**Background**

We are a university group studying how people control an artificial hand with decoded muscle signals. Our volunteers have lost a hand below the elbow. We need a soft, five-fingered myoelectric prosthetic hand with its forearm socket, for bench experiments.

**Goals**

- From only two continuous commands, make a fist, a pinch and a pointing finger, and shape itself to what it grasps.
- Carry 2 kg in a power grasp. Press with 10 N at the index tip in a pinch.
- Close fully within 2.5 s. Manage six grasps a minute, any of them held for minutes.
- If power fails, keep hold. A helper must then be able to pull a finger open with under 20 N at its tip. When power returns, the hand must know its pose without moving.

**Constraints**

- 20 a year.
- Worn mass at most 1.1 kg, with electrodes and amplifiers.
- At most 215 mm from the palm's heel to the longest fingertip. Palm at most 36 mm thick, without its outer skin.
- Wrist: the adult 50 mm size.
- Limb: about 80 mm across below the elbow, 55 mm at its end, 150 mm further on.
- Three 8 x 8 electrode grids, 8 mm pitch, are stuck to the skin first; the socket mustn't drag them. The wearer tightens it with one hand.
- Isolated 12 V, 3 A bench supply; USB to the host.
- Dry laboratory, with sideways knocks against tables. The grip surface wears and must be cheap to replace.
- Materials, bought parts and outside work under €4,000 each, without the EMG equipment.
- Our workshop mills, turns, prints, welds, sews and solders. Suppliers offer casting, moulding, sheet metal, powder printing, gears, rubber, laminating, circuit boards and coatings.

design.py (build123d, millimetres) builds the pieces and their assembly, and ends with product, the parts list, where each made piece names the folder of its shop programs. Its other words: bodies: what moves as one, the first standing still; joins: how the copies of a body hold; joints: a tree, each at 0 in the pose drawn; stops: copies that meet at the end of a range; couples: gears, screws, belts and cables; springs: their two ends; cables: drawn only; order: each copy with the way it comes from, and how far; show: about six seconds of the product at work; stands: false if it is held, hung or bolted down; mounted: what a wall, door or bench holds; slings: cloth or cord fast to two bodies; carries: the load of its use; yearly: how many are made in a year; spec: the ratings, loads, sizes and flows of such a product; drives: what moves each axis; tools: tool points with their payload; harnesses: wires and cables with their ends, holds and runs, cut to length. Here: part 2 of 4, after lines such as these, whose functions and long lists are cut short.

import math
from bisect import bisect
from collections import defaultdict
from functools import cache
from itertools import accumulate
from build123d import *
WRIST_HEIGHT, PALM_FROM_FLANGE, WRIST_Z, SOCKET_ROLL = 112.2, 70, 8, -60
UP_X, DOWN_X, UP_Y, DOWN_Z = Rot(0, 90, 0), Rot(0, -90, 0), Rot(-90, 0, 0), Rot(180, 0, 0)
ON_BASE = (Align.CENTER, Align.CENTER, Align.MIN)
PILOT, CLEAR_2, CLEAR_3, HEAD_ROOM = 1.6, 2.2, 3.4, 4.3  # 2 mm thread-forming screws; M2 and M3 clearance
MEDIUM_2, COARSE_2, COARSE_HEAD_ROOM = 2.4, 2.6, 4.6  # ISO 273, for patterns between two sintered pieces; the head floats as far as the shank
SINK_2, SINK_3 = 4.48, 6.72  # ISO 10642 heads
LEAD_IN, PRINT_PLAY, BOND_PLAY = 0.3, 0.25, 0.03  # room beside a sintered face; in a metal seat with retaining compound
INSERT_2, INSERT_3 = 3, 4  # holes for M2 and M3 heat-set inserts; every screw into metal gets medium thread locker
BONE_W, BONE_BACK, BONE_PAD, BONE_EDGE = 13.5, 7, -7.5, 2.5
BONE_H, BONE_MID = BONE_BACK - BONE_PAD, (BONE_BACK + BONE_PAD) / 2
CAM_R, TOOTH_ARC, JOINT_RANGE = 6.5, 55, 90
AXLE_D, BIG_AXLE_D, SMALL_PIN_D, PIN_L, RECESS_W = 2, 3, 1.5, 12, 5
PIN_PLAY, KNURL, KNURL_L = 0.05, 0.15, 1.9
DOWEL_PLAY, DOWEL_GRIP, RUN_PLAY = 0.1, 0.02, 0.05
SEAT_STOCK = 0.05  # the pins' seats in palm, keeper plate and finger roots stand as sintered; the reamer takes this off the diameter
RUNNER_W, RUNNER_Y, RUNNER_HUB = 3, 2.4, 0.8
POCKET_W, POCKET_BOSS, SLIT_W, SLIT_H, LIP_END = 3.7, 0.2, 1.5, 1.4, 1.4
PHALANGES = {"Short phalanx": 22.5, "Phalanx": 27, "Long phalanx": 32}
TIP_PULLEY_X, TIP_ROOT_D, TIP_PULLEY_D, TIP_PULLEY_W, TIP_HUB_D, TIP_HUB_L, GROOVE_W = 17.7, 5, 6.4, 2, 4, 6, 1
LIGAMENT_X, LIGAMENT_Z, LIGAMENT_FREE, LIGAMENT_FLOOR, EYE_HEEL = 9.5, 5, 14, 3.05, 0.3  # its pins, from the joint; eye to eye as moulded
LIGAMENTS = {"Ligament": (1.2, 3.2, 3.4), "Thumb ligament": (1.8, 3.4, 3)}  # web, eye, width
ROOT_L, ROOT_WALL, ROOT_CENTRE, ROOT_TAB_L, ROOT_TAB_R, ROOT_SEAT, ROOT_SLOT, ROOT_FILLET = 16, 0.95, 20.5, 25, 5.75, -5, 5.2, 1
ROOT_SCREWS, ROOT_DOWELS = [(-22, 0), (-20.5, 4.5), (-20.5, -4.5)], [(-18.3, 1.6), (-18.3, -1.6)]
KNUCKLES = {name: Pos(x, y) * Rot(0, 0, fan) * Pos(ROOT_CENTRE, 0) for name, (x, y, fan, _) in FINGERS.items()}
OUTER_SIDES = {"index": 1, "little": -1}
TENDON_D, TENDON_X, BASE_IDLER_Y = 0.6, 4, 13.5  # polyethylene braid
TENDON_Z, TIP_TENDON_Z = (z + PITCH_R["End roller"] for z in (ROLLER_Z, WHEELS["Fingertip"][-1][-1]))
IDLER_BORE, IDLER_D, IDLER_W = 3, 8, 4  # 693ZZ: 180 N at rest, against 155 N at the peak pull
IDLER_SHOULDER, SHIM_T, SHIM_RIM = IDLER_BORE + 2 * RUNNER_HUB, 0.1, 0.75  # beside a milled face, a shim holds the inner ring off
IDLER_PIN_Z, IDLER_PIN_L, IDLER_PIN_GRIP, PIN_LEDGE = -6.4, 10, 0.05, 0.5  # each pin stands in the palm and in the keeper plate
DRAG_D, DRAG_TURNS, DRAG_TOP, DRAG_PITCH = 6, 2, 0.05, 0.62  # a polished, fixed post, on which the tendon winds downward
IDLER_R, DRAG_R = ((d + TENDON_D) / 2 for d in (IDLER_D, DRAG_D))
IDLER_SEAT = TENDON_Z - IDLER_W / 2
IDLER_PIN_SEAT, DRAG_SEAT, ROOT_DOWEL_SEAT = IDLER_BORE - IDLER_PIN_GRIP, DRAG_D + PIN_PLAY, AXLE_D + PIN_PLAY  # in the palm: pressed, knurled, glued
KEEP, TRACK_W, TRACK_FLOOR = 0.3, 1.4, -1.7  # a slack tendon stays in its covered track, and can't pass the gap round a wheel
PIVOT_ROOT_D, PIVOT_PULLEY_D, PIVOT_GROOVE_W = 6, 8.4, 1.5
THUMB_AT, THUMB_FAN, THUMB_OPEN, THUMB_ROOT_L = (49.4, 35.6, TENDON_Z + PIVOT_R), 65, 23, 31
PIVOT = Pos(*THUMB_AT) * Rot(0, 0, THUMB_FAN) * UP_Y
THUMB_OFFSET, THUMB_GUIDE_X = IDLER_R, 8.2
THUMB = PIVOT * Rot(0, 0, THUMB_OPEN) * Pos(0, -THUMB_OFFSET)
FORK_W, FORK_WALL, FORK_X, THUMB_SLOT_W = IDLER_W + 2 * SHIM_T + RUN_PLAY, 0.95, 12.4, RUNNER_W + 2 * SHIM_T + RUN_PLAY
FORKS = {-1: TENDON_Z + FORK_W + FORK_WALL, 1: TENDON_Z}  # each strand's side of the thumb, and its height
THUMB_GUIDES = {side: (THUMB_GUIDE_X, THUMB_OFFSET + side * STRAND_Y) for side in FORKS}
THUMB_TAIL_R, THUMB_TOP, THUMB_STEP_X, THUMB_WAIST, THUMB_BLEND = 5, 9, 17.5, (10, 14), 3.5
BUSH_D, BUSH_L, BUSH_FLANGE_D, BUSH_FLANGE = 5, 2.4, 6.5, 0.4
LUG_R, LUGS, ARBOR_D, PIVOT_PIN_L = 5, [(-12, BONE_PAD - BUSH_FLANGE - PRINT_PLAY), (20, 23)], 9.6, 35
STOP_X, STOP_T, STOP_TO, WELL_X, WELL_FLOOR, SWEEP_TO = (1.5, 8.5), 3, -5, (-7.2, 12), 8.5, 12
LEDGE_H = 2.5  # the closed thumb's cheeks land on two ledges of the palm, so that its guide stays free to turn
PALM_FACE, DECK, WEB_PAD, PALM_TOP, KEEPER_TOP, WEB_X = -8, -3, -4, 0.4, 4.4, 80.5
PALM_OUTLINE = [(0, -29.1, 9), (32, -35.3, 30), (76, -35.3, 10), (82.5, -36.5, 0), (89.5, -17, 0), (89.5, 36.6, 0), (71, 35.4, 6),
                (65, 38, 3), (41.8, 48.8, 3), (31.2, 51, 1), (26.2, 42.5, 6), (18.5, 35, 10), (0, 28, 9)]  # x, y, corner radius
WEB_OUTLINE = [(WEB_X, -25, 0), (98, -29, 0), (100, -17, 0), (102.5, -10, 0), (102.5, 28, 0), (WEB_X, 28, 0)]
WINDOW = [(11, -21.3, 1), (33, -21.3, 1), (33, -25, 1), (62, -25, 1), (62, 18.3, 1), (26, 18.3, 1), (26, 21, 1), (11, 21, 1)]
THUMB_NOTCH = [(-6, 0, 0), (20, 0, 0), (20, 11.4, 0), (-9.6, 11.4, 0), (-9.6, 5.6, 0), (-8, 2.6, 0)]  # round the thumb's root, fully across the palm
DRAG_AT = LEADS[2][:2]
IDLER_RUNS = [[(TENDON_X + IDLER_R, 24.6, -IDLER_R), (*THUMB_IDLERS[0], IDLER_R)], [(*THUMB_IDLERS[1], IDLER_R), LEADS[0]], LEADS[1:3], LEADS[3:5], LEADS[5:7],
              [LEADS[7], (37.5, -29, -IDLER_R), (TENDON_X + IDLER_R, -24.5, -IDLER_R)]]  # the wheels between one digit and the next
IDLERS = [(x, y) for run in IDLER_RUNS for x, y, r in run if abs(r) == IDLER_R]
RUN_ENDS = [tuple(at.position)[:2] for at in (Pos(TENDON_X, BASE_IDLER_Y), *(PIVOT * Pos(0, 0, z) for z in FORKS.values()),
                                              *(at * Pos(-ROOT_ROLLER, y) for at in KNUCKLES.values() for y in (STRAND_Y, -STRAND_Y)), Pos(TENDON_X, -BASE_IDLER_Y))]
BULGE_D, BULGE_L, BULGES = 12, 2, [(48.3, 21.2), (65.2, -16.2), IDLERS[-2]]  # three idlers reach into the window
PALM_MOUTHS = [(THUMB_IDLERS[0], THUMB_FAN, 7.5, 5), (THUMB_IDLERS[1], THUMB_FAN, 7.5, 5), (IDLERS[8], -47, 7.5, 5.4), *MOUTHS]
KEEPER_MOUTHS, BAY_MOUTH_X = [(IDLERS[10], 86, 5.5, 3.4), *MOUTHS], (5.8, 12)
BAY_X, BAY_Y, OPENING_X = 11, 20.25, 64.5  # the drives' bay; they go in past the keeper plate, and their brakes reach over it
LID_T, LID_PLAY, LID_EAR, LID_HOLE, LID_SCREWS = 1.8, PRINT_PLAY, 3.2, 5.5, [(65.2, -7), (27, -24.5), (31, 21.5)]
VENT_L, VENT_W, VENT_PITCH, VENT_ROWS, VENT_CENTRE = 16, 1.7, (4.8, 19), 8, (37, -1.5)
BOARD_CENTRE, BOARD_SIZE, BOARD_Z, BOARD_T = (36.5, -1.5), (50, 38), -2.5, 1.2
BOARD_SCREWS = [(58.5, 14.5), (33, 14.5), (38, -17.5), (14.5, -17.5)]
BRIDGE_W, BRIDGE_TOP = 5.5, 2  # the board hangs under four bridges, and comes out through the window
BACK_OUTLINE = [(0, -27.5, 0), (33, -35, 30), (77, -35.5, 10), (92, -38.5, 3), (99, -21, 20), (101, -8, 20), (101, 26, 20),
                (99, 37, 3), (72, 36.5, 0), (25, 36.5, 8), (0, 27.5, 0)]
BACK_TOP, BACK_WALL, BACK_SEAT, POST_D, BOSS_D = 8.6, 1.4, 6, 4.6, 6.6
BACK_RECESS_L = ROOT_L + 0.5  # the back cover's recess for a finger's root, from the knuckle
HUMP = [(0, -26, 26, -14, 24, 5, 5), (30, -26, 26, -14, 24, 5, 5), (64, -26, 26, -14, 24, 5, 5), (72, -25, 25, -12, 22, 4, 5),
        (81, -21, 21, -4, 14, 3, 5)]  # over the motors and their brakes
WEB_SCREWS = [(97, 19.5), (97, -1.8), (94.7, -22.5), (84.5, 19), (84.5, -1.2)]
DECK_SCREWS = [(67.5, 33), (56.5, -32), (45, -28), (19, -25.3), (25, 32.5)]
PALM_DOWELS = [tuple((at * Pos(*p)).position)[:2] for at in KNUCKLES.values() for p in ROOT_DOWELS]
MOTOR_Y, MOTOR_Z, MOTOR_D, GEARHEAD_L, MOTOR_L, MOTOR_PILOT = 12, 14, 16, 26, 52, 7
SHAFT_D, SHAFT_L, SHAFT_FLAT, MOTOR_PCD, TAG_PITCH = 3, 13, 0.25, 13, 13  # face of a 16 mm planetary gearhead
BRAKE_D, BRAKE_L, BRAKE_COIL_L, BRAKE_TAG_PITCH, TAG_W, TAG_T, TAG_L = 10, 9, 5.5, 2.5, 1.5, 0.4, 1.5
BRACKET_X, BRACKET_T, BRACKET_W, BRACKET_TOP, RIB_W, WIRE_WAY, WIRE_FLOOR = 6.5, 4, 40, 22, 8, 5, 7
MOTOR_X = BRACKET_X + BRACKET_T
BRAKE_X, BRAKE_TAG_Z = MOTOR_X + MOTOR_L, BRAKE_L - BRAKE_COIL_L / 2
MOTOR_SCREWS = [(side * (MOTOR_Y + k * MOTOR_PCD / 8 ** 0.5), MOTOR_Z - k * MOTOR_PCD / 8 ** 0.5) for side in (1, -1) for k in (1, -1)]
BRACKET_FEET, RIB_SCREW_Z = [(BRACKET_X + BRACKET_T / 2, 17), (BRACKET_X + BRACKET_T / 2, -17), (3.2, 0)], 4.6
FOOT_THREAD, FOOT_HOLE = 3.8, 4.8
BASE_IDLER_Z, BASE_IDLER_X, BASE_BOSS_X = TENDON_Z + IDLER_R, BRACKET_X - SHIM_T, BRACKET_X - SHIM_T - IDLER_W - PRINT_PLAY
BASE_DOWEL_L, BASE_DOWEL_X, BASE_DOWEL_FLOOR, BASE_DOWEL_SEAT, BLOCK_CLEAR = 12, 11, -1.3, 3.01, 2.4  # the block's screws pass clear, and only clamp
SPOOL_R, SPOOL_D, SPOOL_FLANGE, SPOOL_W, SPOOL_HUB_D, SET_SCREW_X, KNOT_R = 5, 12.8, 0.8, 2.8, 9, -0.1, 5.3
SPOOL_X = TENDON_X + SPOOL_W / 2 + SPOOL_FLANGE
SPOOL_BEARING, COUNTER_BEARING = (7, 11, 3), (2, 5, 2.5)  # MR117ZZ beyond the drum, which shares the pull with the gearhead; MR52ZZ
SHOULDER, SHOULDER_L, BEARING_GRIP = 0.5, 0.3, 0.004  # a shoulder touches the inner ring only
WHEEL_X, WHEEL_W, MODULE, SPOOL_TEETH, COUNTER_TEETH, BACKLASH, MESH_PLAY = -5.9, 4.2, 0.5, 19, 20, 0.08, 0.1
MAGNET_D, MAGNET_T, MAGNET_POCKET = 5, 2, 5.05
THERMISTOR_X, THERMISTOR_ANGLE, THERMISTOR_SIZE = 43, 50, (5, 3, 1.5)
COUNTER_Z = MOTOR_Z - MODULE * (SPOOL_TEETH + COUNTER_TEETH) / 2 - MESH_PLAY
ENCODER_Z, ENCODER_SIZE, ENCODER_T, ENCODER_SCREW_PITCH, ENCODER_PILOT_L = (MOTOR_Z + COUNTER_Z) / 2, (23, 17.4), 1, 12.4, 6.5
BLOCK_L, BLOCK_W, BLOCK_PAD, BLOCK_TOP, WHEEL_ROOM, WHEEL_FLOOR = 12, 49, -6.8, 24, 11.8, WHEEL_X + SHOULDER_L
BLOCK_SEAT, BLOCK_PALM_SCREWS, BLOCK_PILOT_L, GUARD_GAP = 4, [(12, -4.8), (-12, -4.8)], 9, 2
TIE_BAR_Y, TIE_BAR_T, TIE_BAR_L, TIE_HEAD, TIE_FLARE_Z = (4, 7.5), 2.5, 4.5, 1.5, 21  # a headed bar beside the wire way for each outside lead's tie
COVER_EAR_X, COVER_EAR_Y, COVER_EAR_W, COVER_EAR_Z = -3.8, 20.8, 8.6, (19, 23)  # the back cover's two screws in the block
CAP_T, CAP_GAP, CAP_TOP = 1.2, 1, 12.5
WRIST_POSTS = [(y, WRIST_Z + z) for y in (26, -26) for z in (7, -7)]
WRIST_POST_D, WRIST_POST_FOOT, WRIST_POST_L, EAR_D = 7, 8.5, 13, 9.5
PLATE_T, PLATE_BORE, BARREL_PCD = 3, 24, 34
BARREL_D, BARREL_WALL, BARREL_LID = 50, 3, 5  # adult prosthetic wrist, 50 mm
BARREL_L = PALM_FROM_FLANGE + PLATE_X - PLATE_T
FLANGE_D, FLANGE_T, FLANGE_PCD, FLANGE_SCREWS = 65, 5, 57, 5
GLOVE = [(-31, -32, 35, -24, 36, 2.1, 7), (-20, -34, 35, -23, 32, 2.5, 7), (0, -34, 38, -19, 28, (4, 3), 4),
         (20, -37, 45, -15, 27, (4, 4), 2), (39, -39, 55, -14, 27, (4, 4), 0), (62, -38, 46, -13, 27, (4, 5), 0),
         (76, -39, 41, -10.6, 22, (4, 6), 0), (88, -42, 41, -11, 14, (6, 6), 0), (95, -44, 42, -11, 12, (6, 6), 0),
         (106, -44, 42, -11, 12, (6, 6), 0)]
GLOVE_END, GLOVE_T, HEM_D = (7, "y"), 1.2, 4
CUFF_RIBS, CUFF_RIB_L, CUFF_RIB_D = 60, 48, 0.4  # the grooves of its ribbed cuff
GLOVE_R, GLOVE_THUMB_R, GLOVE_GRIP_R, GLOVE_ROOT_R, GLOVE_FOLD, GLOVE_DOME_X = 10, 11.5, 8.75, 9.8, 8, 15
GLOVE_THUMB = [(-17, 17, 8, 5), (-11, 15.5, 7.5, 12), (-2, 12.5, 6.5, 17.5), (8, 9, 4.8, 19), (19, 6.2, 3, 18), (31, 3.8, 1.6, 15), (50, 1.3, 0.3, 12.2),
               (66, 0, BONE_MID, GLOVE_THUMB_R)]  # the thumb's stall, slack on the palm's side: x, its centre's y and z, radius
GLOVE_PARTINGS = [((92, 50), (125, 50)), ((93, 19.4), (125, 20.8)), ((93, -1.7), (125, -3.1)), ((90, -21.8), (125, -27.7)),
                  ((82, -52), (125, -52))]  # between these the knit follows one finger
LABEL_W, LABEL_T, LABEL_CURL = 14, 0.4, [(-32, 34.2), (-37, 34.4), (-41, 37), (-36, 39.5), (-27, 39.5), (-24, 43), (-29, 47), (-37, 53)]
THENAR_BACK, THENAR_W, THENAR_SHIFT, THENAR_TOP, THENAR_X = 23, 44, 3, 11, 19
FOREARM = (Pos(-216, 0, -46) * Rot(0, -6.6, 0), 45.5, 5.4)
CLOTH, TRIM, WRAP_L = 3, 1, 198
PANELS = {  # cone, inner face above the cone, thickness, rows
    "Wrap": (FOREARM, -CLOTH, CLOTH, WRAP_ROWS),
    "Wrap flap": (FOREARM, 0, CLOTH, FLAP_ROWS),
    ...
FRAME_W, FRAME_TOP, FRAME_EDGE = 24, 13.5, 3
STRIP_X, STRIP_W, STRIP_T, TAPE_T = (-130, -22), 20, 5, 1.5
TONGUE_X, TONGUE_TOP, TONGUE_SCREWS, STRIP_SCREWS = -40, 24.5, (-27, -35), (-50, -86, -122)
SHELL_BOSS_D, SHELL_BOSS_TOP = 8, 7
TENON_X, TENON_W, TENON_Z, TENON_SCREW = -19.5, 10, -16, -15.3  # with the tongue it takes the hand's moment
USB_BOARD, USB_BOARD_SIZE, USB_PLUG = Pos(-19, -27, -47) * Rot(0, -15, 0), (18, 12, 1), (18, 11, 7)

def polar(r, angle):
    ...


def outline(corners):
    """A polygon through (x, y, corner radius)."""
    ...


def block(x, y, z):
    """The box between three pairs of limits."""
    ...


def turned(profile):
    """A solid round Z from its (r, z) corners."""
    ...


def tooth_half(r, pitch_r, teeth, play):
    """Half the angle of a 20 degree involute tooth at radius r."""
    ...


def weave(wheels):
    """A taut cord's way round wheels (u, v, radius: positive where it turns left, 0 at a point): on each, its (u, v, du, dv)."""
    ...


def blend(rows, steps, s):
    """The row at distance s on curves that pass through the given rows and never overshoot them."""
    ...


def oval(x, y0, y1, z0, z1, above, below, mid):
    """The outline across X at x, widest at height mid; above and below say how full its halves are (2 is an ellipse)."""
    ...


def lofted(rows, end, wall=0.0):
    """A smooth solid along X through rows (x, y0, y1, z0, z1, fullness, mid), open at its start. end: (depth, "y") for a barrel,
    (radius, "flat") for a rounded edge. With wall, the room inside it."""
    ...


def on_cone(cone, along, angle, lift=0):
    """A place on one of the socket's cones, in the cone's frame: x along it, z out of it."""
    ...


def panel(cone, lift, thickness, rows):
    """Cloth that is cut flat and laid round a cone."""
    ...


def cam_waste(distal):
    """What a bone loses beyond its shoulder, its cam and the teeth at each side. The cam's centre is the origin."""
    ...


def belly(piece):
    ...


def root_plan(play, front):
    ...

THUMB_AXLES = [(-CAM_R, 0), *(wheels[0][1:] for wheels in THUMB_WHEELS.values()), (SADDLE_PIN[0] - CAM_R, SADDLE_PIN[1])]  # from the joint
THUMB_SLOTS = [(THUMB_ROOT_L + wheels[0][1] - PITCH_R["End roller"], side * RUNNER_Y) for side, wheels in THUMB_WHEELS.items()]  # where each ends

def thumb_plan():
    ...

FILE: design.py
def make_thumb_root():
    front = THUMB_ROOT_L + 1
    with BuildPart() as part:
        extrude(Plane.XY.offset(BONE_PAD) * thumb_plan(), THUMB_TOP - BONE_PAD)
        add(block((THUMB_STEP_X, front), (-BONE_W, BONE_W), (BONE_BACK, THUMB_TOP)), mode=Mode.SUBTRACT)
        add(Pos(THUMB_ROOT_L - CAM_R, 0) * cam_waste(True), mode=Mode.SUBTRACT)
        with BuildSketch():
            for x, y in THUMB_SLOTS:
                SlotCenterPoint((front, y), (x, y), THUMB_SLOT_W)
        extrude(amount=BONE_H, both=True, mode=Mode.SUBTRACT)
        with BuildSketch(Plane.XZ):  # the forks, and the cross holes
            for z in FORKS.values():
                SlotCenterPoint((0, z), (FORK_X, z), FORK_W)
            with Locations((THUMB_ROOT_L, 0)), Locations(*THUMB_AXLES):
                Circle((AXLE_D + PIN_PLAY) / 2)
            with Locations((THUMB_ROOT_L - LIGAMENT_X, LIGAMENT_Z)):
                Circle((SMALL_PIN_D + PIN_PLAY) / 2)
        extrude(amount=BONE_W, both=True, mode=Mode.SUBTRACT)
        with Locations((0, THUMB_OFFSET)):
            Hole(BUSH_D / 2)
        with Locations(*THUMB_GUIDES.values()):
            Hole((IDLER_BORE - DOWEL_GRIP) / 2)
    return part.part


def ligament(web, eye, width):
    """As moulded. It is stretched on to its two pins."""
    with BuildPart() as part:
        with BuildSketch():
            Rectangle(LIGAMENT_FREE, web)
            with GridLocations(LIGAMENT_FREE + EYE_HEEL, 0, 2, 1):
                SlotCenterToCenter(EYE_HEEL, eye)
            fillet([v for v in vertices() if abs(abs(v.Y) - web / 2) < 0.01], 0.8)
            with GridLocations(LIGAMENT_FREE, 0, 2, 1):
                Circle(SMALL_PIN_D / 2, mode=Mode.SUBTRACT)
        extrude(amount=width / 2, both=True)
    return part.part


def make_ligament():
    return ligament(*LIGAMENTS["Ligament"])


def make_thumb_ligament():
    return ligament(*LIGAMENTS["Thumb ligament"])


def ring(bore, outside, length):
    with BuildPart() as part:
        Cylinder(outside / 2, length, align=ON_BASE)
        Hole(bore / 2)
    return part.part


TIP_BORE, TIP_GROOVE = AXLE_D + RUN_PLAY, (TIP_ROOT_D, (TIP_HUB_L - GROOVE_W) / 2, (TIP_HUB_L + GROOVE_W) / 2)  # root, from, to
PIVOT_BORE, PIVOT_GROOVE = BIG_AXLE_D + DOWEL_PLAY, (PIVOT_ROOT_D, (IDLER_W - PIVOT_GROOVE_W) / 2, (IDLER_W + PIVOT_GROOVE_W) / 2)


def make_tip_pulley():
    with BuildPart() as part:
        add(ring(TIP_BORE, TIP_HUB_D, TIP_HUB_L))
        add(Pos(0, 0, (TIP_HUB_L - TIP_PULLEY_W) / 2) * ring(TIP_BORE, TIP_PULLEY_D, TIP_PULLEY_W))
        add(Pos(0, 0, TIP_GROOVE[1]) * ring(TIP_ROOT_D, TIP_PULLEY_D + 1, GROOVE_W), mode=Mode.SUBTRACT)
    return part.part


def make_pivot_pulley():
    with BuildPart() as part:
        add(ring(PIVOT_BORE, PIVOT_PULLEY_D, IDLER_W))
        add(Pos(0, 0, PIVOT_GROOVE[1]) * ring(PIVOT_ROOT_D, PIVOT_PULLEY_D + 1, PIVOT_GROOVE_W), mode=Mode.SUBTRACT)
    return part.part


BUSH_SEAT = BUSH_D / 2 + 0.015  # a press fit
BUSH_PROFILE = [(BUSH_FLANGE_D / 2, -BUSH_FLANGE), (BUSH_FLANGE_D / 2, 0), (BUSH_SEAT, 0), (BUSH_SEAT, BUSH_L - LEAD_IN), (BUSH_SEAT - 0.15, BUSH_L)]


def make_thumb_bush():
    bore = (BIG_AXLE_D + RUN_PLAY) / 2
    return turned([(bore, -BUSH_FLANGE), *BUSH_PROFILE, (bore, BUSH_L)])


# ================================================================ palm
def lid_plan(play):
    with BuildSketch() as plan:
        add(outline(WINDOW))
        for x, y in LID_SCREWS:
            inward = (Vector(VENT_CENTRE) - Vector(x, y)).normalized()
            SlotCenterPoint(Vector(x, y) + inward * LID_EAR, (x, y), 2 * LID_EAR + 2 * LID_PLAY)
        if play:
            offset(amount=-play)
    return plan.sketch


def palm_runs():
    """The tendon's ways across the palm: from a spool to the thumb, from digit to digit, and to the other spool."""
    return [weave([(*a, 0), *run, (*b, 0)]) for a, run, b in zip(RUN_ENDS[::2], IDLER_RUNS, RUN_ENDS[1::2])]


def track_plan(run):
    points = [point for on_wheel in run for point in on_wheel]
    with BuildSketch() as plan:
        with BuildLine():
            for a, b in zip(points, points[1:]):
                Line(a[:2], b[:2]) if math.dist(a[2:], b[2:]) < 1e-6 else TangentArc(a[:2], b[:2], tangent=a[2:])
            offset(amount=TRACK_W / 2)
        make_face()
    return plan.sketch


def bulge_plan(play):
    with BuildSketch() as plan:
        for x, y in BULGES:
            SlotCenterPoint((x + BULGE_L / 2, y), (x, y), BULGE_D + 2 * play)
    return plan.sketch


def mouth_plan(mouths):
    with BuildSketch() as plan:
        for well, angle, length, width in mouths:
            with Locations(Pos(*well) * Rot(0, 0, angle)):
                Rectangle(length, width, align=(Align.MIN, Align.CENTER))
    return plan.sketch


def bay_mouths(top):
    """The first and the last idler's wells open into the drives' bay."""
    return block(BAY_MOUTH_X, (IDLERS[0][1], IDLERS[-1][1]), (DECK, top))


def bridge_plan(share, play):
    """From each of the board's screws into the window's side, over a share of the whole length."""
    with BuildSketch() as plan:
        for x, y in BOARD_SCREWS:
            SlotCenterPoint((x, y + share * (2.5 if y > 0 else -4)), (x, y), BRIDGE_W + 2 * play)
    return plan.sketch


def make_palm_frame():
    rim_x, rim_y = OPENING_X - PRINT_PLAY, BAY_Y - PRINT_PLAY
    with BuildPart() as part:
        extrude(Plane.XY.offset(PALM_FACE) * outline(PALM_OUTLINE), PALM_TOP - PALM_FACE)
        chamfer(part.edges().group_by(Axis.Z)[0], 0.8)
        extrude(Plane.XY.offset(WEB_PAD) * outline(WEB_OUTLINE), PALM_TOP - WEB_PAD)
        add(block((0, rim_x), (-rim_y, rim_y), (PALM_TOP, BRIDGE_TOP)))  # a rim pilots the keeper plate, and roofs the track under the motors
        add(block((0, BAY_X + 1), (-BAY_Y, BAY_Y), (DECK, BONE_H)), mode=Mode.SUBTRACT)
        add(bay_mouths(PALM_TOP), mode=Mode.SUBTRACT)
        for name, at in KNUCKLES.items():  # a seat for each finger's root; the outer two lie open to the edge
            extrude(at * Pos(0, 0, ROOT_SEAT) * root_plan(PRINT_PLAY, 5), BONE_H, mode=Mode.SUBTRACT)
            add(at * block((-ROOT_L, 5), (-BONE_W / 2 - PRINT_PLAY, BONE_W / 2 + PRINT_PLAY), (PALM_FACE, 0)), mode=Mode.SUBTRACT)
            add(at * block((-ROOT_L - KEEP, 0), (-RUNNER_Y - POCKET_W / 2, RUNNER_Y + POCKET_W / 2), (PALM_FACE, 0)), mode=Mode.SUBTRACT)
            if side := OUTER_SIDES.get(name):
                add(at * block((1 - ROOT_TAB_L, 0), (0, side * BONE_W), (ROOT_SEAT, BONE_H)), mode=Mode.SUBTRACT)
                add(at * block((-ROOT_L, 0), (0, side * BONE_W), (PALM_FACE, 0)), mode=Mode.SUBTRACT)
        with BuildSketch():
            add(outline(WINDOW))
            add(bulge_plan(0), mode=Mode.SUBTRACT)
        extrude(amount=BONE_H, both=True, mode=Mode.SUBTRACT)
        extrude(Plane.XY.offset(PALM_FACE) * bridge_plan(1, 0), PALM_TOP - PALM_FACE)  # the board's bridges
        extrude(Plane.XY.offset(PALM_TOP) * bridge_plan(0.5, 0), BRIDGE_TOP - PALM_TOP)
        with BuildSketch(Plane.XY.offset(PALM_FACE)):
            with Locations(BOARD_CENTRE):
                Rectangle(*[v + 2 * PRINT_PLAY for v in BOARD_SIZE])
            add(bulge_plan(0), mode=Mode.SUBTRACT)
        extrude(amount=BOARD_Z + BOARD_T - PALM_FACE, mode=Mode.SUBTRACT)
        extrude(Plane.XY.offset(PALM_FACE) * lid_plan(0), LID_T, mode=Mode.SUBTRACT)
        # the tendon's track, and a well, a shoulder and a pin's seat for each idler
        for run in palm_runs():
            extrude(Plane.XY.offset(TRACK_FLOOR) * track_plan(run), PALM_TOP - TRACK_FLOOR, dir=(0, 0, 1), mode=Mode.SUBTRACT)
        extrude(Plane.XY.offset(IDLER_SEAT - KEEP) * mouth_plan(PALM_MOUTHS), BONE_H, mode=Mode.SUBTRACT)
        with Locations(*[(x, y, IDLER_SEAT - KEEP) for x, y in IDLERS]):
            Cylinder(IDLER_D / 2 + KEEP, BONE_H, align=ON_BASE, mode=Mode.SUBTRACT)
            Cylinder(IDLER_SHOULDER / 2, KEEP, align=ON_BASE)
        with BuildSketch(Plane.XY.offset(DECK)):  # the drag post's well, too narrow for one turn to ride over another, and the way out of it
            with Locations(DRAG_AT):
                Circle(DRAG_R + TRACK_W / 2)
            with Locations((DRAG_AT[0], DRAG_AT[1] - DRAG_R)):
                Rectangle(DRAG_D, TRACK_W, align=(Align.MIN, Align.CENTER))
        extrude(amount=BONE_H, mode=Mode.SUBTRACT)
        for points, d in ((IDLERS, IDLER_PIN_SEAT), ([DRAG_AT], DRAG_SEAT)):
            with Locations(*[(x, y, IDLER_PIN_Z) for x, y in points]):
                Cylinder((d - SEAT_STOCK) / 2, IDLER_PIN_L, align=ON_BASE, mode=Mode.SUBTRACT)
                Hole(d / 2 - PIN_LEDGE)
        # the thumb's notch, the spring's well, two lugs, the spring's arbor and the stops of the open and the closed thumb
        arbor_end = THUMB_TOP + BUSH_FLANGE + DOWEL_PLAY
        extrude(PIVOT * Pos(0, 0, LUGS[0][1]) * outline(THUMB_NOTCH), arbor_end - LUGS[0][1], mode=Mode.SUBTRACT)
        add(PIVOT * block(WELL_X, (0, WELL_FLOOR), (0, LUGS[1][0])), mode=Mode.SUBTRACT)
        add(PIVOT * block(WELL_X, (0, BONE_H), (0, SWEEP_TO)), mode=Mode.SUBTRACT)  # the sweep of the spring's pin and leg
        for start, end in LUGS:
            with BuildSketch(Plane(PIVOT).offset(start)):
                Circle(LUG_R)
                Rectangle(2 * LUG_R, WELL_FLOOR, align=(Align.CENTER, Align.MIN))
            extrude(amount=end - start)
        with Locations(PIVOT * Pos(0, 0, arbor_end)):
            Cylinder(ARBOR_D / 2, LUGS[1][0] - arbor_end, align=ON_BASE)
        crown = [(x, -THUMB_TAIL_R - STOP_T, 1.5) for x in STOP_X]
        for foot, end in ((WELL_FLOOR, LUGS[0][1]), (-THUMB_TAIL_R, STOP_TO)):
            extrude(PIVOT * Pos(0, 0, LUGS[0][0]) * outline(crown + [(x, foot, 0) for x in STOP_X[::-1]]), end - LUGS[0][0])
        for start, end in ((LUGS[0][1], FORKS[1] - FORK_W / 2 - PRINT_PLAY), (FORKS[-1] + FORK_W / 2, arbor_end)):
            with BuildSketch(Plane(PIVOT).offset(start)):
                with Locations((min(x for x, *_ in THUMB_NOTCH), THUMB_AT[2] - PALM_FACE)):
                    Rectangle(LEDGE_H, LEDGE_H, align=(Align.MIN, Align.MAX))
                add(Rot(0, 0, THUMB_OPEN + JOINT_RANGE) * Pos(0, -THUMB_OFFSET) * thumb_plan(), mode=Mode.SUBTRACT)
            extrude(amount=end - start)
        with Locations(PIVOT * Pos(0, 0, LUGS[0][0])):
            Cylinder(BIG_AXLE_D / 2, PIVOT_PIN_L, align=ON_BASE, mode=Mode.SUBTRACT)
        with Locations(*PALM_DOWELS):
            Hole((ROOT_DOWEL_SEAT - SEAT_STOCK) / 2)
        with Locations(*WEB_SCREWS, *DECK_SCREWS, *BOARD_SCREWS, *[at * Pos(*p) for at in KNUCKLES.values() for p in ROOT_SCREWS]):
            Hole(INSERT_2 / 2)
        with Locations(*[Pos(x, y, PALM_FACE) * DOWN_Z for x, y in LID_SCREWS]):
            Hole(INSERT_2 / 2, LID_HOLE)
        with Locations(*[Pos(x, y, PALM_FACE) * DOWN_Z for x, y in BRACKET_FEET]):
            CounterSinkHole(CLEAR_2 / 2, SINK_2 / 2, counter_sink_angle=90)
        with Locations(*[Pos(0, y, z) * UP_X for y, z in BLOCK_PALM_SCREWS]):
            Cylinder(PILOT / 2, BLOCK_PILOT_L, align=ON_BASE, mode=Mode.SUBTRACT)
    return part.part


def make_keeper_plate():
    """It covers the tendon's track, holds the upper end of each idler's pin, and clamps the fingers' roots"""
    over_idler, half = IDLER_SEAT + IDLER_W + RUN_PLAY, BONE_W / 2 + PRINT_PLAY
    with BuildPart() as part:
        with BuildSketch(Plane.XY.offset(PALM_TOP)):
            add(outline(PALM_OUTLINE))
            add(outline(WEB_OUTLINE))
        extrude(amount=KEEPER_TOP - PALM_TOP)
        for name, at in KNUCKLES.items():
            for y in (0, OUTER_SIDES.get(name, 0) * half):
                add(at * block((-ROOT_L - ROOT_FILLET, 5), (y - half, y + half), (0, BONE_H)), mode=Mode.SUBTRACT)
        add(PIVOT * block((-LUG_R - DOWEL_PLAY, 20), (-5, 5), (LUGS[0][0] - PRINT_PLAY, 30)), mode=Mode.SUBTRACT)  # under load it leans on the thumb's lugs
        add(PIVOT * block(WELL_X, (-5, 5), (LUGS[0][1], LUGS[1][0])), mode=Mode.SUBTRACT)
        add(bay_mouths(over_idler + KEEP), mode=Mode.SUBTRACT)
        extrude(mouth_plan(KEEPER_MOUTHS), over_idler + KEEP, mode=Mode.SUBTRACT)
        with Locations(*[Pos(x, y, over_idler + KEEP) * DOWN_Z for x, y in IDLERS]):
            Cylinder(IDLER_D / 2 + KEEP, BONE_H, align=ON_BASE, mode=Mode.SUBTRACT)
            Cylinder(IDLER_SHOULDER / 2, KEEP, align=ON_BASE)
        add(block((0, OPENING_X), (-BAY_Y, BAY_Y), (0, BONE_H)), mode=Mode.SUBTRACT)
        extrude(bridge_plan(0.5, PRINT_PLAY), BRIDGE_TOP + PRINT_PLAY, mode=Mode.SUBTRACT)
        for points, d in ((IDLERS, IDLER_BORE + DOWEL_PLAY), ([DRAG_AT], DRAG_D + DOWEL_PLAY)):
            with Locations(*[(x, y, IDLER_PIN_Z) for x, y in points]):
                Cylinder((d - SEAT_STOCK) / 2, IDLER_PIN_L, align=ON_BASE, mode=Mode.SUBTRACT)
                Hole(d / 2 - PIN_LEDGE)
        with Locations(*WEB_SCREWS, *DECK_SCREWS):
            Hole(COARSE_2 / 2)
        with Locations(*[at * Pos(x, y, KEEPER_TOP) for at in KNUCKLES.values() for x, y in ROOT_SCREWS[1:]]):
            CounterSinkHole(COARSE_2 / 2, SINK_2 / 2, counter_sink_angle=90)
    return part.part


def make_slotted_cover():
    with BuildPart() as part:
        extrude(lid_plan(LID_PLAY), LID_T)
        with BuildSketch():
            with Locations(VENT_CENTRE), GridLocations(*VENT_PITCH, VENT_ROWS, 2):
                RectangleRounded(VENT_W, VENT_L, 0.5)
        extrude(amount=LID_T, mode=Mode.SUBTRACT)
        with Locations(*[Pos(x, y) * DOWN_Z for x, y in LID_SCREWS]):
            CounterSinkHole(MEDIUM_2 / 2, SINK_2 / 2, counter_sink_angle=90)
    return part.part

def make_back_cover():
    """All its screws go in from the back, so it comes off with the hand on the wrist."""
    half = BONE_W / 2 + PRINT_PLAY
    with BuildPart() as room:
        with BuildSketch(Plane.XY.offset(KEEPER_TOP - 1)):
            add(outline(BACK_OUTLINE))
            offset(amount=-BACK_WALL)
            split(bisect_by=Plane.YZ.offset(WEB_X), keep=Keep.BOTTOM)
        extrude(amount=BONE_BACK - KEEPER_TOP + 1)
        # a full wall behind the little finger's root, which stands furthest back
        add(KNUCKLES["little"] * block((-BACK_RECESS_L - BACK_WALL, 0), (-half, half), (0, BONE_H)), mode=Mode.SUBTRACT)
        add(lofted(HUMP, (3, "flat"), BACK_WALL))
        with Locations(*DECK_SCREWS):
            Cylinder(BOSS_D / 2, 2 * BLOCK_TOP, mode=Mode.SUBTRACT)
        with BuildSketch(Plane.YZ):  # a guard over each spool
            with Locations((RIB_W / 2 + PRINT_PLAY, MOTOR_Z + GUARD_GAP)):
                Rectangle(BLOCK_W, BLOCK_TOP, align=Align.MIN)
            with Locations((MOTOR_Y, MOTOR_Z)):
                Circle(SPOOL_D / 2 + KEEP, mode=Mode.SUBTRACT)
            mirror(about=Plane.YZ)
        extrude(amount=SPOOL_X, both=True, mode=Mode.SUBTRACT)
    with BuildPart() as part:
        extrude(Plane.XY.offset(KEEPER_TOP) * outline(BACK_OUTLINE), BACK_TOP - KEEPER_TOP)
        fillet([e for e in part.edges().group_by(Axis.Z)[-1] if e.center().X > 1], 2)
        add(lofted(HUMP, (3, "flat")))
        add(room.part, mode=Mode.SUBTRACT)
        split(bisect_by=Plane.XY.offset(KEEPER_TOP))
        for name, at in KNUCKLES.items():  # it stands clear of each root; the outer two recesses lie open to the edge
            for y in (0, OUTER_SIDES.get(name, 0) * half):
                add(at * block((-BACK_RECESS_L, 5), (y - half, y + half), (0, BONE_BACK + PRINT_PLAY)), mode=Mode.SUBTRACT)
        add(PIVOT * block((WELL_X[0], 20), (THUMB_AT[2] - BACK_TOP - 0.2, 5), (LUGS[0][0] - 0.4, LUGS[1][1] + 0.4)), mode=Mode.SUBTRACT)
        with Locations(*[(x, y, BLOCK_TOP) for x, y in WEB_SCREWS + DECK_SCREWS]):
            CounterBoreHole(COARSE_2 / 2, COARSE_HEAD_ROOM / 2, BLOCK_TOP - BACK_SEAT)
        for side in (1, -1):
            add(Pos(0, side * COVER_EAR_Y) * block((COVER_EAR_X - COVER_EAR_W / 2, 0), (-COVER_EAR_W / 2, COVER_EAR_W / 2), COVER_EAR_Z))
            with Locations((COVER_EAR_X, side * COVER_EAR_Y, COVER_EAR_Z[1])):
                CounterSinkHole(CLEAR_3 / 2, SINK_3 / 2, counter_sink_angle=90)
    return part.part


def bare_board(size, thickness, holes):
    with BuildPart() as part:
        with BuildSketch():
            RectangleRounded(*size, 1.5)
            if holes:
                with Locations(*holes):
                    Circle(CLEAR_2 / 2, mode=Mode.SUBTRACT)
        extrude(amount=thickness)
    return part.part


BOARD_HOLES = [(x - BOARD_CENTRE[0], y - BOARD_CENTRE[1]) for x, y in BOARD_SCREWS]
ENCODER_HOLES = [(0, ENCODER_SCREW_PITCH / 2), (0, -ENCODER_SCREW_PITCH / 2)]


def make_control_board():
    with BuildPart() as part:
        add(bare_board(BOARD_SIZE, BOARD_T, BOARD_HOLES))
        extrude(Pos(*BOARD_CENTRE).inverse() * bulge_plan(PRINT_PLAY), BOARD_T, mode=Mode.SUBTRACT)
    return part.part


def make_encoder_board():
    return bare_board(ENCODER_SIZE, ENCODER_T, ENCODER_HOLES)


def make_usb_board():
    return bare_board(USB_BOARD_SIZE[:2], USB_BOARD_SIZE[2], [])


# ================================================================ drives
def make_motor_bracket():
    half = BRACKET_W / 2
    with BuildPart() as part:
        extrude(Plane.YZ * outline([(-half, DECK, 0), (half, DECK, 0), (half, BRACKET_TOP, MOTOR_D / 2), (-half, BRACKET_TOP, MOTOR_D / 2)]), MOTOR_X)
        for side in (1, -1):
            add(block((0, BRACKET_X), (side * RIB_W / 2, side * half), (DECK, BRACKET_TOP)), mode=Mode.SUBTRACT)
        with BuildSketch(Plane.YZ):
            SlotCenterPoint((0, BRACKET_TOP), (0, WIRE_FLOOR + WIRE_WAY / 2), WIRE_WAY)
            with Locations((MOTOR_Y, MOTOR_Z), (-MOTOR_Y, MOTOR_Z)):
                Circle(MOTOR_PILOT / 2)
            with Locations((BASE_IDLER_Y, BASE_IDLER_Z), (-BASE_IDLER_Y, BASE_IDLER_Z)):
                Circle((IDLER_BORE - DOWEL_GRIP) / 2)
            with Locations((0, RIB_SCREW_Z)):  # M2
                Circle(1)
        extrude(amount=MOTOR_X, mode=Mode.SUBTRACT)
        with Locations(*[Pos(BRACKET_X, y, z) * DOWN_X for y, z in MOTOR_SCREWS]):
            CounterSinkHole(CLEAR_2 / 2, SINK_2 / 2, counter_sink_angle=90)
        with Locations(*[(x, y, DECK) for x, y in BRACKET_FEET]):  # M2
            Hole(1, FOOT_THREAD)
            Hole(PILOT / 2, FOOT_HOLE)
    return part.part


def make_gearmotor():
    with BuildPart() as part:
        r, pilot = MOTOR_D / 2, MOTOR_PILOT / 2 - 0.01
        add(turned([(0, -MOTOR_L), (r - 0.5, -MOTOR_L), (r, 0.5 - MOTOR_L), (r, -GEARHEAD_L - 0.3), (r - 0.3, -GEARHEAD_L), (r, 0.3 - GEARHEAD_L),
                    (r, -LEAD_IN), (r - LEAD_IN, 0), (pilot, 0), (pilot, 1), (pilot - LEAD_IN, 1 + LEAD_IN), (0, 1 + LEAD_IN)]))
        Hole(SHAFT_D / 2 + 0.02, 8)
        with PolarLocations(MOTOR_PCD / 2, 4, 45):  # M2
            Hole(1, 3.5)
        with Locations((0, 0, -MOTOR_L)), GridLocations(TAG_PITCH, 0, 2, 1):  # solder tags
            Box(TAG_T, TAG_W, 2 * TAG_L)
    return part.part


def make_gearmotor_brake():
    """It stands on the motor's end cap, between the motor's tags: the cover of disc and armature, then the coil's pot."""
    r, seam = BRAKE_D / 2, BRAKE_L - BRAKE_COIL_L
    with BuildPart() as part:
        add(turned([(0, 0), (r, 0), (r, seam - LEAD_IN), (r - LEAD_IN, seam), (r, seam + LEAD_IN), (r, BRAKE_L - LEAD_IN), (r - LEAD_IN, BRAKE_L), (0, BRAKE_L)]))
        with Locations((r, 0, BRAKE_TAG_Z)), GridLocations(0, BRAKE_TAG_PITCH, 1, 2):  # the coil's solder tags
            Box(2 * TAG_L, TAG_T, TAG_W)
    return part.part


def make_gearmotor_shaft():
    with BuildPart() as part:
        with Locations((0, 0, -8)):
            Cylinder(SHAFT_D / 2 - 0.005, SHAFT_L + 8, align=ON_BASE)
        chamfer(part.edges().sort_by(Axis.Z)[-1], LEAD_IN)
        add(block((SHAFT_D / 2 - SHAFT_FLAT, SHAFT_D), (-SHAFT_D, SHAFT_D), (5, SHAFT_L)), mode=Mode.SUBTRACT)
    return part.part


def make_thermistor():
    """Bedded in epoxy on the motor's can. Its leads leave at the origin's x, and the motor's axis is X."""
    length, width, height = THERMISTOR_SIZE
    with BuildPart() as part:
        with BuildSketch(Plane.YZ):
            RectangleRounded(width, MOTOR_D + 2 * height, 1)
            Circle(MOTOR_D / 2 + BOND_PLAY, mode=Mode.SUBTRACT)
            split(bisect_by=Plane.XZ, keep=Keep.BOTTOM)
        extrude(amount=-length)
    return part.part


SPOOL_BEARING_X, MAGNET_X = WHEEL_FLOOR + SPOOL_BEARING[2], WHEEL_X - WHEEL_W + MAGNET_T
SPOOL_L, SPOOL_BORE, DRUM_L, JOURNAL_R = SPOOL_X - MAGNET_X, SHAFT_D + 0.02, SPOOL_W + 2 * SPOOL_FLANGE, (SPOOL_BEARING[0] + BEARING_GRIP) / 2
SPOOL_STEPS = [(SPOOL_D / 2, DRUM_L), (SPOOL_HUB_D / 2, SPOOL_X - SPOOL_BEARING_X - SHOULDER_L), (JOURNAL_R + SHOULDER, SPOOL_X - SPOOL_BEARING_X)]  # radius, end
SPOOL_PROFILE = [*[(r, z) for (_, start), (r, end) in zip([(0, 0), *SPOOL_STEPS], SPOOL_STEPS) for z in (start, end)],
                 (JOURNAL_R, SPOOL_X - SPOOL_BEARING_X), (JOURNAL_R, SPOOL_X - WHEEL_X - LEAD_IN), (JOURNAL_R - LEAD_IN, SPOOL_X - WHEEL_X),
                 (MAGNET_D / 2, SPOOL_X - WHEEL_X), (MAGNET_D / 2, SPOOL_L - LEAD_IN), (MAGNET_D / 2 - LEAD_IN, SPOOL_L)]


def make_spool():
    with BuildPart() as part:
        add(turned([(SPOOL_BORE / 2, 0), *SPOOL_PROFILE, (SPOOL_BORE / 2, SPOOL_L)]))
        add(Pos(0, 0, SPOOL_FLANGE) * ring(2 * SPOOL_R - TENDON_D, SPOOL_D + 1, SPOOL_W), mode=Mode.SUBTRACT)
        with Locations(Pos(0, 0, SPOOL_X - SET_SCREW_X) * UP_X):  # M3 set screw; tapped right through
            Hole(1.5)
        with Locations((KNOT_R, 0, SPOOL_W)):  # the tendon is knotted behind this hole
            Cylinder(0.5, 3 * SPOOL_FLANGE, align=ON_BASE, mode=Mode.SUBTRACT)
    return part.part


def encoder_wheel(teeth):
    pitch_r = MODULE * teeth / 2
    radii = (pitch_r - 1.25 * MODULE, pitch_r, pitch_r + MODULE)
    flanks = [[polar(r, 360 * k / teeth - side * tooth_half(r, pitch_r, teeth, 2 * BACKLASH)) for r in radii[::side]] for k in range(teeth) for side in (1, -1)]
    with BuildPart() as part:
        with BuildSketch():
            with BuildLine():
                for a, b in zip(flanks, flanks[1:] + flanks[:1]):
                    ThreePointArc(*a)
                    Line(a[-1], b[0])
            make_face()
        extrude(amount=WHEEL_W)
    return part.part


def make_spool_wheel():
    with BuildPart() as part:
        add(encoder_wheel(SPOOL_TEETH))
        Hole((MAGNET_D + BOND_PLAY) / 2)
    return part.part


COUNTER_STUB = [(COUNTER_BEARING[0] + 2 * SHOULDER, SHOULDER_L), (COUNTER_BEARING[0] + BEARING_GRIP, SHOULDER_L + COUNTER_BEARING[2])]  # diameter, reach


def make_counter_wheel():
    """Its own stub turns in the bearing, and its magnet lies on the floor of a pocket."""
    with BuildPart() as part:
        add(encoder_wheel(COUNTER_TEETH))
        with Locations(DOWN_Z):
            for d, reach in COUNTER_STUB:
                Cylinder(d / 2, reach, align=ON_BASE)
        with Locations((0, 0, WHEEL_W)):
            Hole(MAGNET_POCKET / 2, MAGNET_T)
    return part.part


# ================================================================ base and wrist
def make_base_block():
    """Two dowels place it on the motor bracket. It carries the spools' outer bearings, the encoder wheels and their sensors."""
    half, guard_y, guard_z = BLOCK_W / 2, RIB_W / 2 + PRINT_PLAY, DECK + PRINT_PLAY
    with BuildPart() as part:
        with BuildSketch(Plane.YZ):
            add(outline([(-half, BLOCK_PAD, 1), (half, BLOCK_PAD, 1), (half, BLOCK_TOP, 8), (-half, BLOCK_TOP, 8)]))
            for a, b in (WRIST_POSTS[:2], WRIST_POSTS[2:]):
                SlotCenterPoint((Vector(a) + Vector(b)) / 2, a, EAR_D)
            SlotCenterPoint((0, BLOCK_TOP), (0, WIRE_FLOOR + WIRE_WAY / 2 + 1), WIRE_WAY, mode=Mode.SUBTRACT)
            SlotCenterPoint((0, BLOCK_TOP), (0, TIE_FLARE_Z), 2 * TIE_BAR_Y[0], mode=Mode.SUBTRACT)
        extrude(amount=-BLOCK_L)
        with BuildSketch(Plane.YZ):  # a guard under each spool and round its idler
            with Locations((guard_y, guard_z)):
                Rectangle(BRACKET_W / 2 - guard_y, MOTOR_Z - GUARD_GAP - guard_z, align=Align.MIN)
            with Locations((MOTOR_Y, MOTOR_Z)):
                Circle(SPOOL_D / 2 + KEEP, mode=Mode.SUBTRACT)
            mirror(about=Plane.YZ)
        extrude(amount=SPOOL_X)
        with BuildSketch(Plane.YZ.offset(TENDON_X - TRACK_W / 2)):  # the tendon's track, behind which a lip covers the idler's edge
            SlotCenterPoint((MOTOR_Y - SPOOL_R + IDLER_R, MOTOR_Z), (BASE_IDLER_Y, BASE_IDLER_Z), 2 * IDLER_R + TRACK_W)
            with Locations((BASE_IDLER_Y, TENDON_Z)):
                Rectangle(half, TRACK_W, align=(Align.MIN, Align.CENTER))
            mirror(about=Plane.YZ)
        extrude(amount=SPOOL_X, mode=Mode.SUBTRACT)
        for side in (1, -1):
            with Locations(Pos(BASE_BOSS_X - KEEP, side * BASE_IDLER_Y, BASE_IDLER_Z) * UP_X):
                Cylinder(IDLER_D / 2 + KEEP, IDLER_W, align=ON_BASE, mode=Mode.SUBTRACT)
                Cylinder(IDLER_SHOULDER / 2 + LEAD_IN, KEEP, align=ON_BASE)
            with Locations(Pos(BASE_BOSS_X, side * BASE_IDLER_Y, BASE_IDLER_Z) * UP_X):
                CounterSinkHole(BASE_DOWEL_SEAT / 2, IDLER_BORE / 2 + LEAD_IN, BASE_BOSS_X - BASE_DOWEL_FLOOR, 90)
                Hole(CLEAR_2 / 2, BASE_BOSS_X - BASE_DOWEL_FLOOR + 1)  # it opens into the relief behind the counter wheel's bearing
            inner, outer, neck = *TIE_BAR_Y, -BLOCK_L - TIE_BAR_L
            for x, more in (((-BLOCK_L, neck), 0), ((neck, neck - TIE_HEAD), TIE_HEAD)):
                add(block(x, (side * inner, side * (outer + more)), (BLOCK_TOP - TIE_BAR_T, BLOCK_TOP + more)))
            with Locations(*[Pos(WHEEL_FLOOR, side * MOTOR_Y, z) * DOWN_X for z in (MOTOR_Z, COUNTER_Z)]):  # the wheels' wells
                Cylinder(WHEEL_ROOM / 2, BLOCK_L, align=ON_BASE, mode=Mode.SUBTRACT)
            with Locations(Pos(0, side * MOTOR_Y, MOTOR_Z) * UP_X):  # the bearings' seats
                CounterSinkHole((SPOOL_BEARING[1] + BOND_PLAY) / 2, SPOOL_BEARING[1] / 2 + LEAD_IN, counter_sink_angle=90)
            with Locations(Pos(WHEEL_FLOOR, side * MOTOR_Y, COUNTER_Z) * DOWN_X):
                CounterBoreHole(COUNTER_BEARING[1] / 2 - SHOULDER, (COUNTER_BEARING[1] + BOND_PLAY) / 2, COUNTER_BEARING[2], BASE_DOWEL_FLOOR - WHEEL_FLOOR)
            ear = COVER_EAR_W / 2 + PRINT_PLAY  # a step for the back cover's ear
            add(block((COVER_EAR_X - ear, 0), (side * (COVER_EAR_Y - ear), side * BLOCK_W), (COVER_EAR_Z[0], BLOCK_TOP)), mode=Mode.SUBTRACT)
            with Locations((COVER_EAR_X, side * COVER_EAR_Y, COVER_EAR_Z[0])):
                Hole(INSERT_3 / 2, 6.5)
        with Locations(*[Pos(-BLOCK_L, y + dy, ENCODER_Z) * DOWN_X for y in (MOTOR_Y, -MOTOR_Y) for _, dy in ENCODER_HOLES]):
            Hole(PILOT / 2, ENCODER_PILOT_L)
        with Locations(*[Pos(-BLOCK_L, y, z) * DOWN_X for y, z in [*BLOCK_PALM_SCREWS, (0, RIB_SCREW_Z)]]):
            CounterBoreHole(BLOCK_CLEAR / 2, HEAD_ROOM / 2, BLOCK_L - BLOCK_SEAT)
        for y, z in BLOCK_PALM_SCREWS:
            add(block((-BLOCK_L, -BLOCK_SEAT), (y - HEAD_ROOM / 2, y + HEAD_ROOM / 2), (BLOCK_PAD, z)), mode=Mode.SUBTRACT)
        with Locations(*[Pos(-BLOCK_L, y, z) * DOWN_X for y, z in WRIST_POSTS]):
            Hole(INSERT_3 / 2, 6.5)
    return part.part


def make_encoder_cover():
    """Its origin lies on the palm's base, in line with a motor."""
    inner = -BLOCK_L - ENCODER_T - CAP_GAP
    wide, narrow = MOTOR_Y - 0.15, ENCODER_SIZE[1] / 2
    with BuildPart() as part:
        side = [(wide, PALM_FACE, 0), (wide, -5.5, 1), (narrow, -2.5, 1), (narrow, CAP_TOP, 2)]
        extrude(Plane.YZ.offset(inner - CAP_T) * outline(side + [(-y, z, r) for y, z, r in side[::-1]]), CAP_T)
        add(block((inner, -0.2), (-wide, wide), (PALM_FACE, BLOCK_PAD - 0.1)))
        with Locations(*[Pos(inner, y, ENCODER_Z) * UP_X for _, y in ENCODER_HOLES]):
            Cylinder(POST_D / 2, CAP_GAP, align=ON_BASE)
            Hole(CLEAR_2 / 2)
    return part.part


WRIST_POST_PROFILE = [(WRIST_POST_FOOT / 2, 0), (WRIST_POST_FOOT / 2, 2), (WRIST_POST_D / 2, 2), (WRIST_POST_D / 2, WRIST_POST_L - LEAD_IN),
                      (WRIST_POST_D / 2 - LEAD_IN, WRIST_POST_L)]
PLATE_EARS = [(z - WRIST_Z, y) for y, z in WRIST_POSTS]
BARREL_SCREWS = [polar(BARREL_PCD / 2, 45 + 90 * k) for k in range(4)]
FLANGE_HOLES = [polar(FLANGE_PCD / 2, -90 + 360 * k / FLANGE_SCREWS) for k in range(FLANGE_SCREWS)]


def make_wrist_post():
    return turned([(CLEAR_3 / 2, 0), *WRIST_POST_PROFILE, (CLEAR_3 / 2, WRIST_POST_L)])


def make_wrist_plate():
    with BuildPart() as part:
        with BuildSketch():
            Circle(BARREL_D / 2)
            RectangleRounded(*[2 * v + EAR_D for v in PLATE_EARS[0]], EAR_D / 2)
            Circle(PLATE_BORE / 2, mode=Mode.SUBTRACT)
        extrude(amount=PLATE_T)
        with Locations(*[(x, y, PLATE_T) for x, y in PLATE_EARS]):
            CounterSinkHole(CLEAR_3 / 2, SINK_3 / 2, counter_sink_angle=90)
        with Locations(*BARREL_SCREWS):  # M3
            Hole(1.5)
    return part.part


def make_wrist_barrel():
    """Along X, from the flange's joint."""
    r, bore, spigot = BARREL_D / 2, BARREL_D / 2 - BARREL_WALL, PLATE_BORE / 2 - 0.15
    with BuildPart() as part:
        with BuildSketch():
            Polygon((0, bore + 0.5), (0.5, bore), (BARREL_L - BARREL_LID, bore), (BARREL_L - BARREL_LID, spigot - 1.5), (BARREL_L + 2, spigot - 1.5),
                    (BARREL_L + 2, spigot - 0.5), (BARREL_L + 1.5, spigot), (BARREL_L, spigot), (BARREL_L, r), (FLANGE_T, r), (FLANGE_T, FLANGE_D / 2 - 0.6),
                    (FLANGE_T - 0.6, FLANGE_D / 2), (LEAD_IN, FLANGE_D / 2), (0, FLANGE_D / 2 - LEAD_IN), align=None)
        revolve(axis=Axis.X)
        with BuildSketch(Plane.YZ):
            with Locations(*FLANGE_HOLES):
                Circle(PILOT / 2)
            with Locations(Rot(0, 0, -SOCKET_ROLL)), Locations(*BARREL_SCREWS):
                Circle(CLEAR_3 / 2)
        extrude(amount=BARREL_L, mode=Mode.SUBTRACT)
        with BuildSketch(Plane.YZ.offset(BARREL_L)):  # room to back out the posts' screws, so the hand comes off the wrist
            with Locations(Rot(0, 0, -SOCKET_ROLL)), Locations(*PLATE_EARS):
                Circle(SINK_3 / 2 + LEAD_IN)
        extrude(amount=-BARREL_LID, mode=Mode.SUBTRACT)
    return part.part


def tenon(play):
    """Its screw draws the face toward +y against the mortise."""
    half = TENON_W / 2 + play
    return block((TENON_X - 12 * play, -FLANGE_T), (-half, TENON_W / 2), (TENON_Z - half, TENON_Z + half))


def make_socket_flange():
    spigot = BARREL_D / 2 - BARREL_WALL - 0.15
    with BuildPart() as part:
        with BuildSketch():
            Polygon((-FLANGE_T, 0), (0, 0), (0, spigot - 2), (2.5, spigot - 2), (2.5, spigot - 0.5), (2, spigot), (0, spigot), (0, FLANGE_D / 2 - LEAD_IN),
                    (-LEAD_IN, FLANGE_D / 2), (0.6 - FLANGE_T, FLANGE_D / 2), (-FLANGE_T, FLANGE_D / 2 - 0.6), align=None)
        revolve(axis=Axis.X)
        tongue = [(-FLANGE_T, FRAME_TOP, 0), (-FLANGE_T, TONGUE_TOP, 0), (TONGUE_X, TONGUE_TOP, 1), (TONGUE_X, FRAME_TOP + STRIP_T, 0),
                  (STRIP_X[1], FRAME_TOP + STRIP_T, 0), (STRIP_X[1], FRAME_TOP, 0)]
        extrude(Plane.XZ * outline(tongue), FRAME_W / 2, both=True)
        fillet([e for e in part.edges().filter_by(Axis.X) if abs(e.center().Z - TONGUE_TOP) < 0.01], 0.9)
        add(tenon(0))
        with Locations(Pos(TENON_SCREW, TENON_W / 2, TENON_Z) * UP_Y):
            Hole(INSERT_3 / 2)
        with Locations(*[Pos(0, y, z) * UP_X for y, z in FLANGE_HOLES]):
            Hole(MEDIUM_2 / 2)
        with Locations(*[(x, 0, TONGUE_TOP) for x in TONGUE_SCREWS]):
            CounterSinkHole(CLEAR_3 / 2, SINK_3 / 2, counter_sink_angle=90)
    return part.part


# ================================================================ glove
@cache
def glove_solid(wall):
    return lofted(GLOVE, GLOVE_END, wall)


def thenar_zone():
    with BuildPart() as part:
        with BuildSketch(Plane(PIVOT * UP_Y).offset(-THENAR_TOP)):
            with Locations((THENAR_W - THENAR_BACK, -THENAR_SHIFT)):
                RectangleRounded(2 * THENAR_W, THENAR_W, 14)
        extrude(amount=THENAR_W)
    return part.part


def web_zone(partings):
    corners = [a for a, _ in partings] + [b for _, b in partings[::-1]]
    with BuildPart() as part:
        extrude(outline([(*c, 0) for c in corners]), 30, both=True)
    return part.part


def tube(start, end, inner, outer):
    with BuildPart() as part:
        with BuildSketch(Plane.YZ.offset(start)):
            with Locations((0, BONE_MID)):
                Circle(outer)
                if inner:
                    Circle(inner, mode=Mode.SUBTRACT)
        extrude(amount=end - start)
    return part.part


def cuff_grooves():
    xs = [GLOVE[0][0] + 1 + CUFF_RIB_L * k / 8 for k in range(9)]
    rims = [section(glove_solid(0), Plane.YZ.offset(x), mode=Mode.PRIVATE).wire() for x in xs]
    grooves = []
    for k in range(CUFF_RIBS):
        out = Vector(0, *polar(1, 360 * (k + 0.5) / CUFF_RIBS))
        spots = [rim.closest_points(rim.center(CenterOf.MASS) + out * BARREL_D)[0] for rim in rims]
        vee = [out * -CUFF_RIB_D, *((out + out.cross(Vector(side, 0, 0))) * 2 * CUFF_RIB_D for side in (1.5, -1.5))]
        grooves.append(Solid.make_loft([Wire.make_polygon([at + corner for corner in vee]) for at in spots]))
    return grooves


def make_glove_body():
    with BuildPart() as part:
        add(glove_solid(0))
        for waste in (glove_solid(GLOVE_T), web_zone(GLOVE_PARTINGS), thenar_zone(), cuff_grooves()):
            add(waste, mode=Mode.SUBTRACT)
    return part.part


def make_glove_hem():
    x, y0, y1, z0, z1, full, mid = GLOVE[0]
    rim = lambda dx, g: Face(oval(x - dx, y0 - g, y1 + g, z0 - g, z1 + g, full, full, mid))
    with BuildPart() as part:
        loft([rim(0, 0.2), rim(HEM_D / 2, 1.2), rim(HEM_D, 0.2)])
        loft([rim(-1, -GLOVE_T), rim(HEM_D + 1, -GLOVE_T)], mode=Mode.SUBTRACT)
    return part.part


def make_glove_label():
    with BuildPart() as part:
        with BuildSketch(Plane.XZ):
            with BuildLine():
                Spline(*LABEL_CURL)
            trace(line_width=LABEL_T)
        extrude(amount=LABEL_W / 2, both=True)
    return part.part


def glove_web(k):
    at = list(KNUCKLES.values())[k]
    with BuildPart() as part:
        add(glove_solid(0))
        add(at * tube(-GLOVE_FOLD, GLOVE_FOLD, 0, GLOVE_R))
        add(web_zone(GLOVE_PARTINGS[k:k + 2]), mode=Mode.INTERSECT)
        add(glove_solid(GLOVE_T), mode=Mode.SUBTRACT)
        add(at * tube(1 - GLOVE_FOLD, GLOVE_FOLD + 5, 0, GLOVE_GRIP_R), mode=Mode.SUBTRACT)
    return part.part


def thumb_stall(start, end, wall=0):
    steps = [b[0] - a[0] for a, b in zip(GLOVE_THUMB, GLOVE_THUMB[1:])]
    rows = [blend(GLOVE_THUMB, steps, start - GLOVE_THUMB[0][0] + (end - start) * k / 8) for k in range(9)]
    return Solid.make_loft([Wire.make_circle(r - wall, Plane((x, y, z), (0, -1, 0), (1, 0, 0))) for x, y, z, r in rows])


def make_glove_thenar():
    with BuildPart() as part:
        add(glove_solid(0))
        add(thenar_zone(), mode=Mode.INTERSECT)
        add(THUMB * thumb_stall(GLOVE_THUMB[0][0], THENAR_X))
        add(glove_solid(GLOVE_T), mode=Mode.SUBTRACT)
        add(THUMB * thumb_stall(GLOVE_THUMB[0][0] + GLOVE_T, THENAR_X + 1, 1.3 * GLOVE_T), mode=Mode.SUBTRACT)
    return part.part


def glove_thumb(k):
    """From the thumb's root outward: sleeve, fold, sleeve, fold."""
    ends = [THENAR_X] + [THUMB_ROOT_L + x + sign * GLOVE_FOLD for x in (0, PHALANGES["Phalanx"]) for sign in (-1, 1)]
    with BuildPart() as part:
        add(thumb_stall(*ends[k:k + 2]))
        add(tube(0, 2 * ends[-1], 0, GLOVE_GRIP_R if k > 1 else GLOVE_ROOT_R), mode=Mode.SUBTRACT)
    return part.part


def glove_sleeve(piece, outer):
    with BuildPart() as part:
        add(tube(GLOVE_FOLD, PHALANGES[piece] - GLOVE_FOLD, GLOVE_GRIP_R, outer))
        add(belly(piece), mode=Mode.SUBTRACT)
    return part.part


def glove_tip(outer):
    with BuildPart() as part:
        for radius, rise, mode in ((outer, GLOVE_R, Mode.ADD), (GLOVE_GRIP_R, GLOVE_GRIP_R, Mode.SUBTRACT)):
            with BuildSketch(Plane.XY.offset(BONE_MID)):
                add(outline([(GLOVE_FOLD, 0, 0), (GLOVE_DOME_X + rise - 1, 0, 0), (GLOVE_DOME_X + rise - 1, radius, rise - 1.5), (GLOVE_FOLD, radius, 0)]))
            revolve(axis=Axis((0, 0, BONE_MID), (1, 0, 0)), mode=mode)
    return part.part


# ================================================================ socket
def boss_places(lift):
    """How far along the forearm's cone the shell's bosses cross it."""
    x0, x1 = ((FOREARM[0] * on_cone(FOREARM, s, 90, lift)).position.X for s in (0, 1))
    return [(x - x0) / (x1 - x0) for x in STRIP_SCREWS]


def clamped_panel(cone, lift, thickness, rows):
    with BuildPart() as part:
        add(panel(cone, lift, thickness, rows))
        with Locations(*[on_cone(cone, s, 90) for s in boss_places(lift + thickness / 2)]):
            Cylinder(SHELL_BOSS_D / 2 + PRINT_PLAY, 4 * CLOTH, mode=Mode.SUBTRACT)
    return part.part


def make_wrap():
    return clamped_panel(*PANELS["Wrap"])


def make_wrap_flap():
    return clamped_panel(*PANELS["Wrap flap"])


def make_wrap_binding():
    return panel(*PANELS["Wrap binding"])


def make_opening_binding():
    return panel(*PANELS["Opening binding"])


def make_flap_rear_binding():
    return panel(*PANELS["Flap rear binding"])
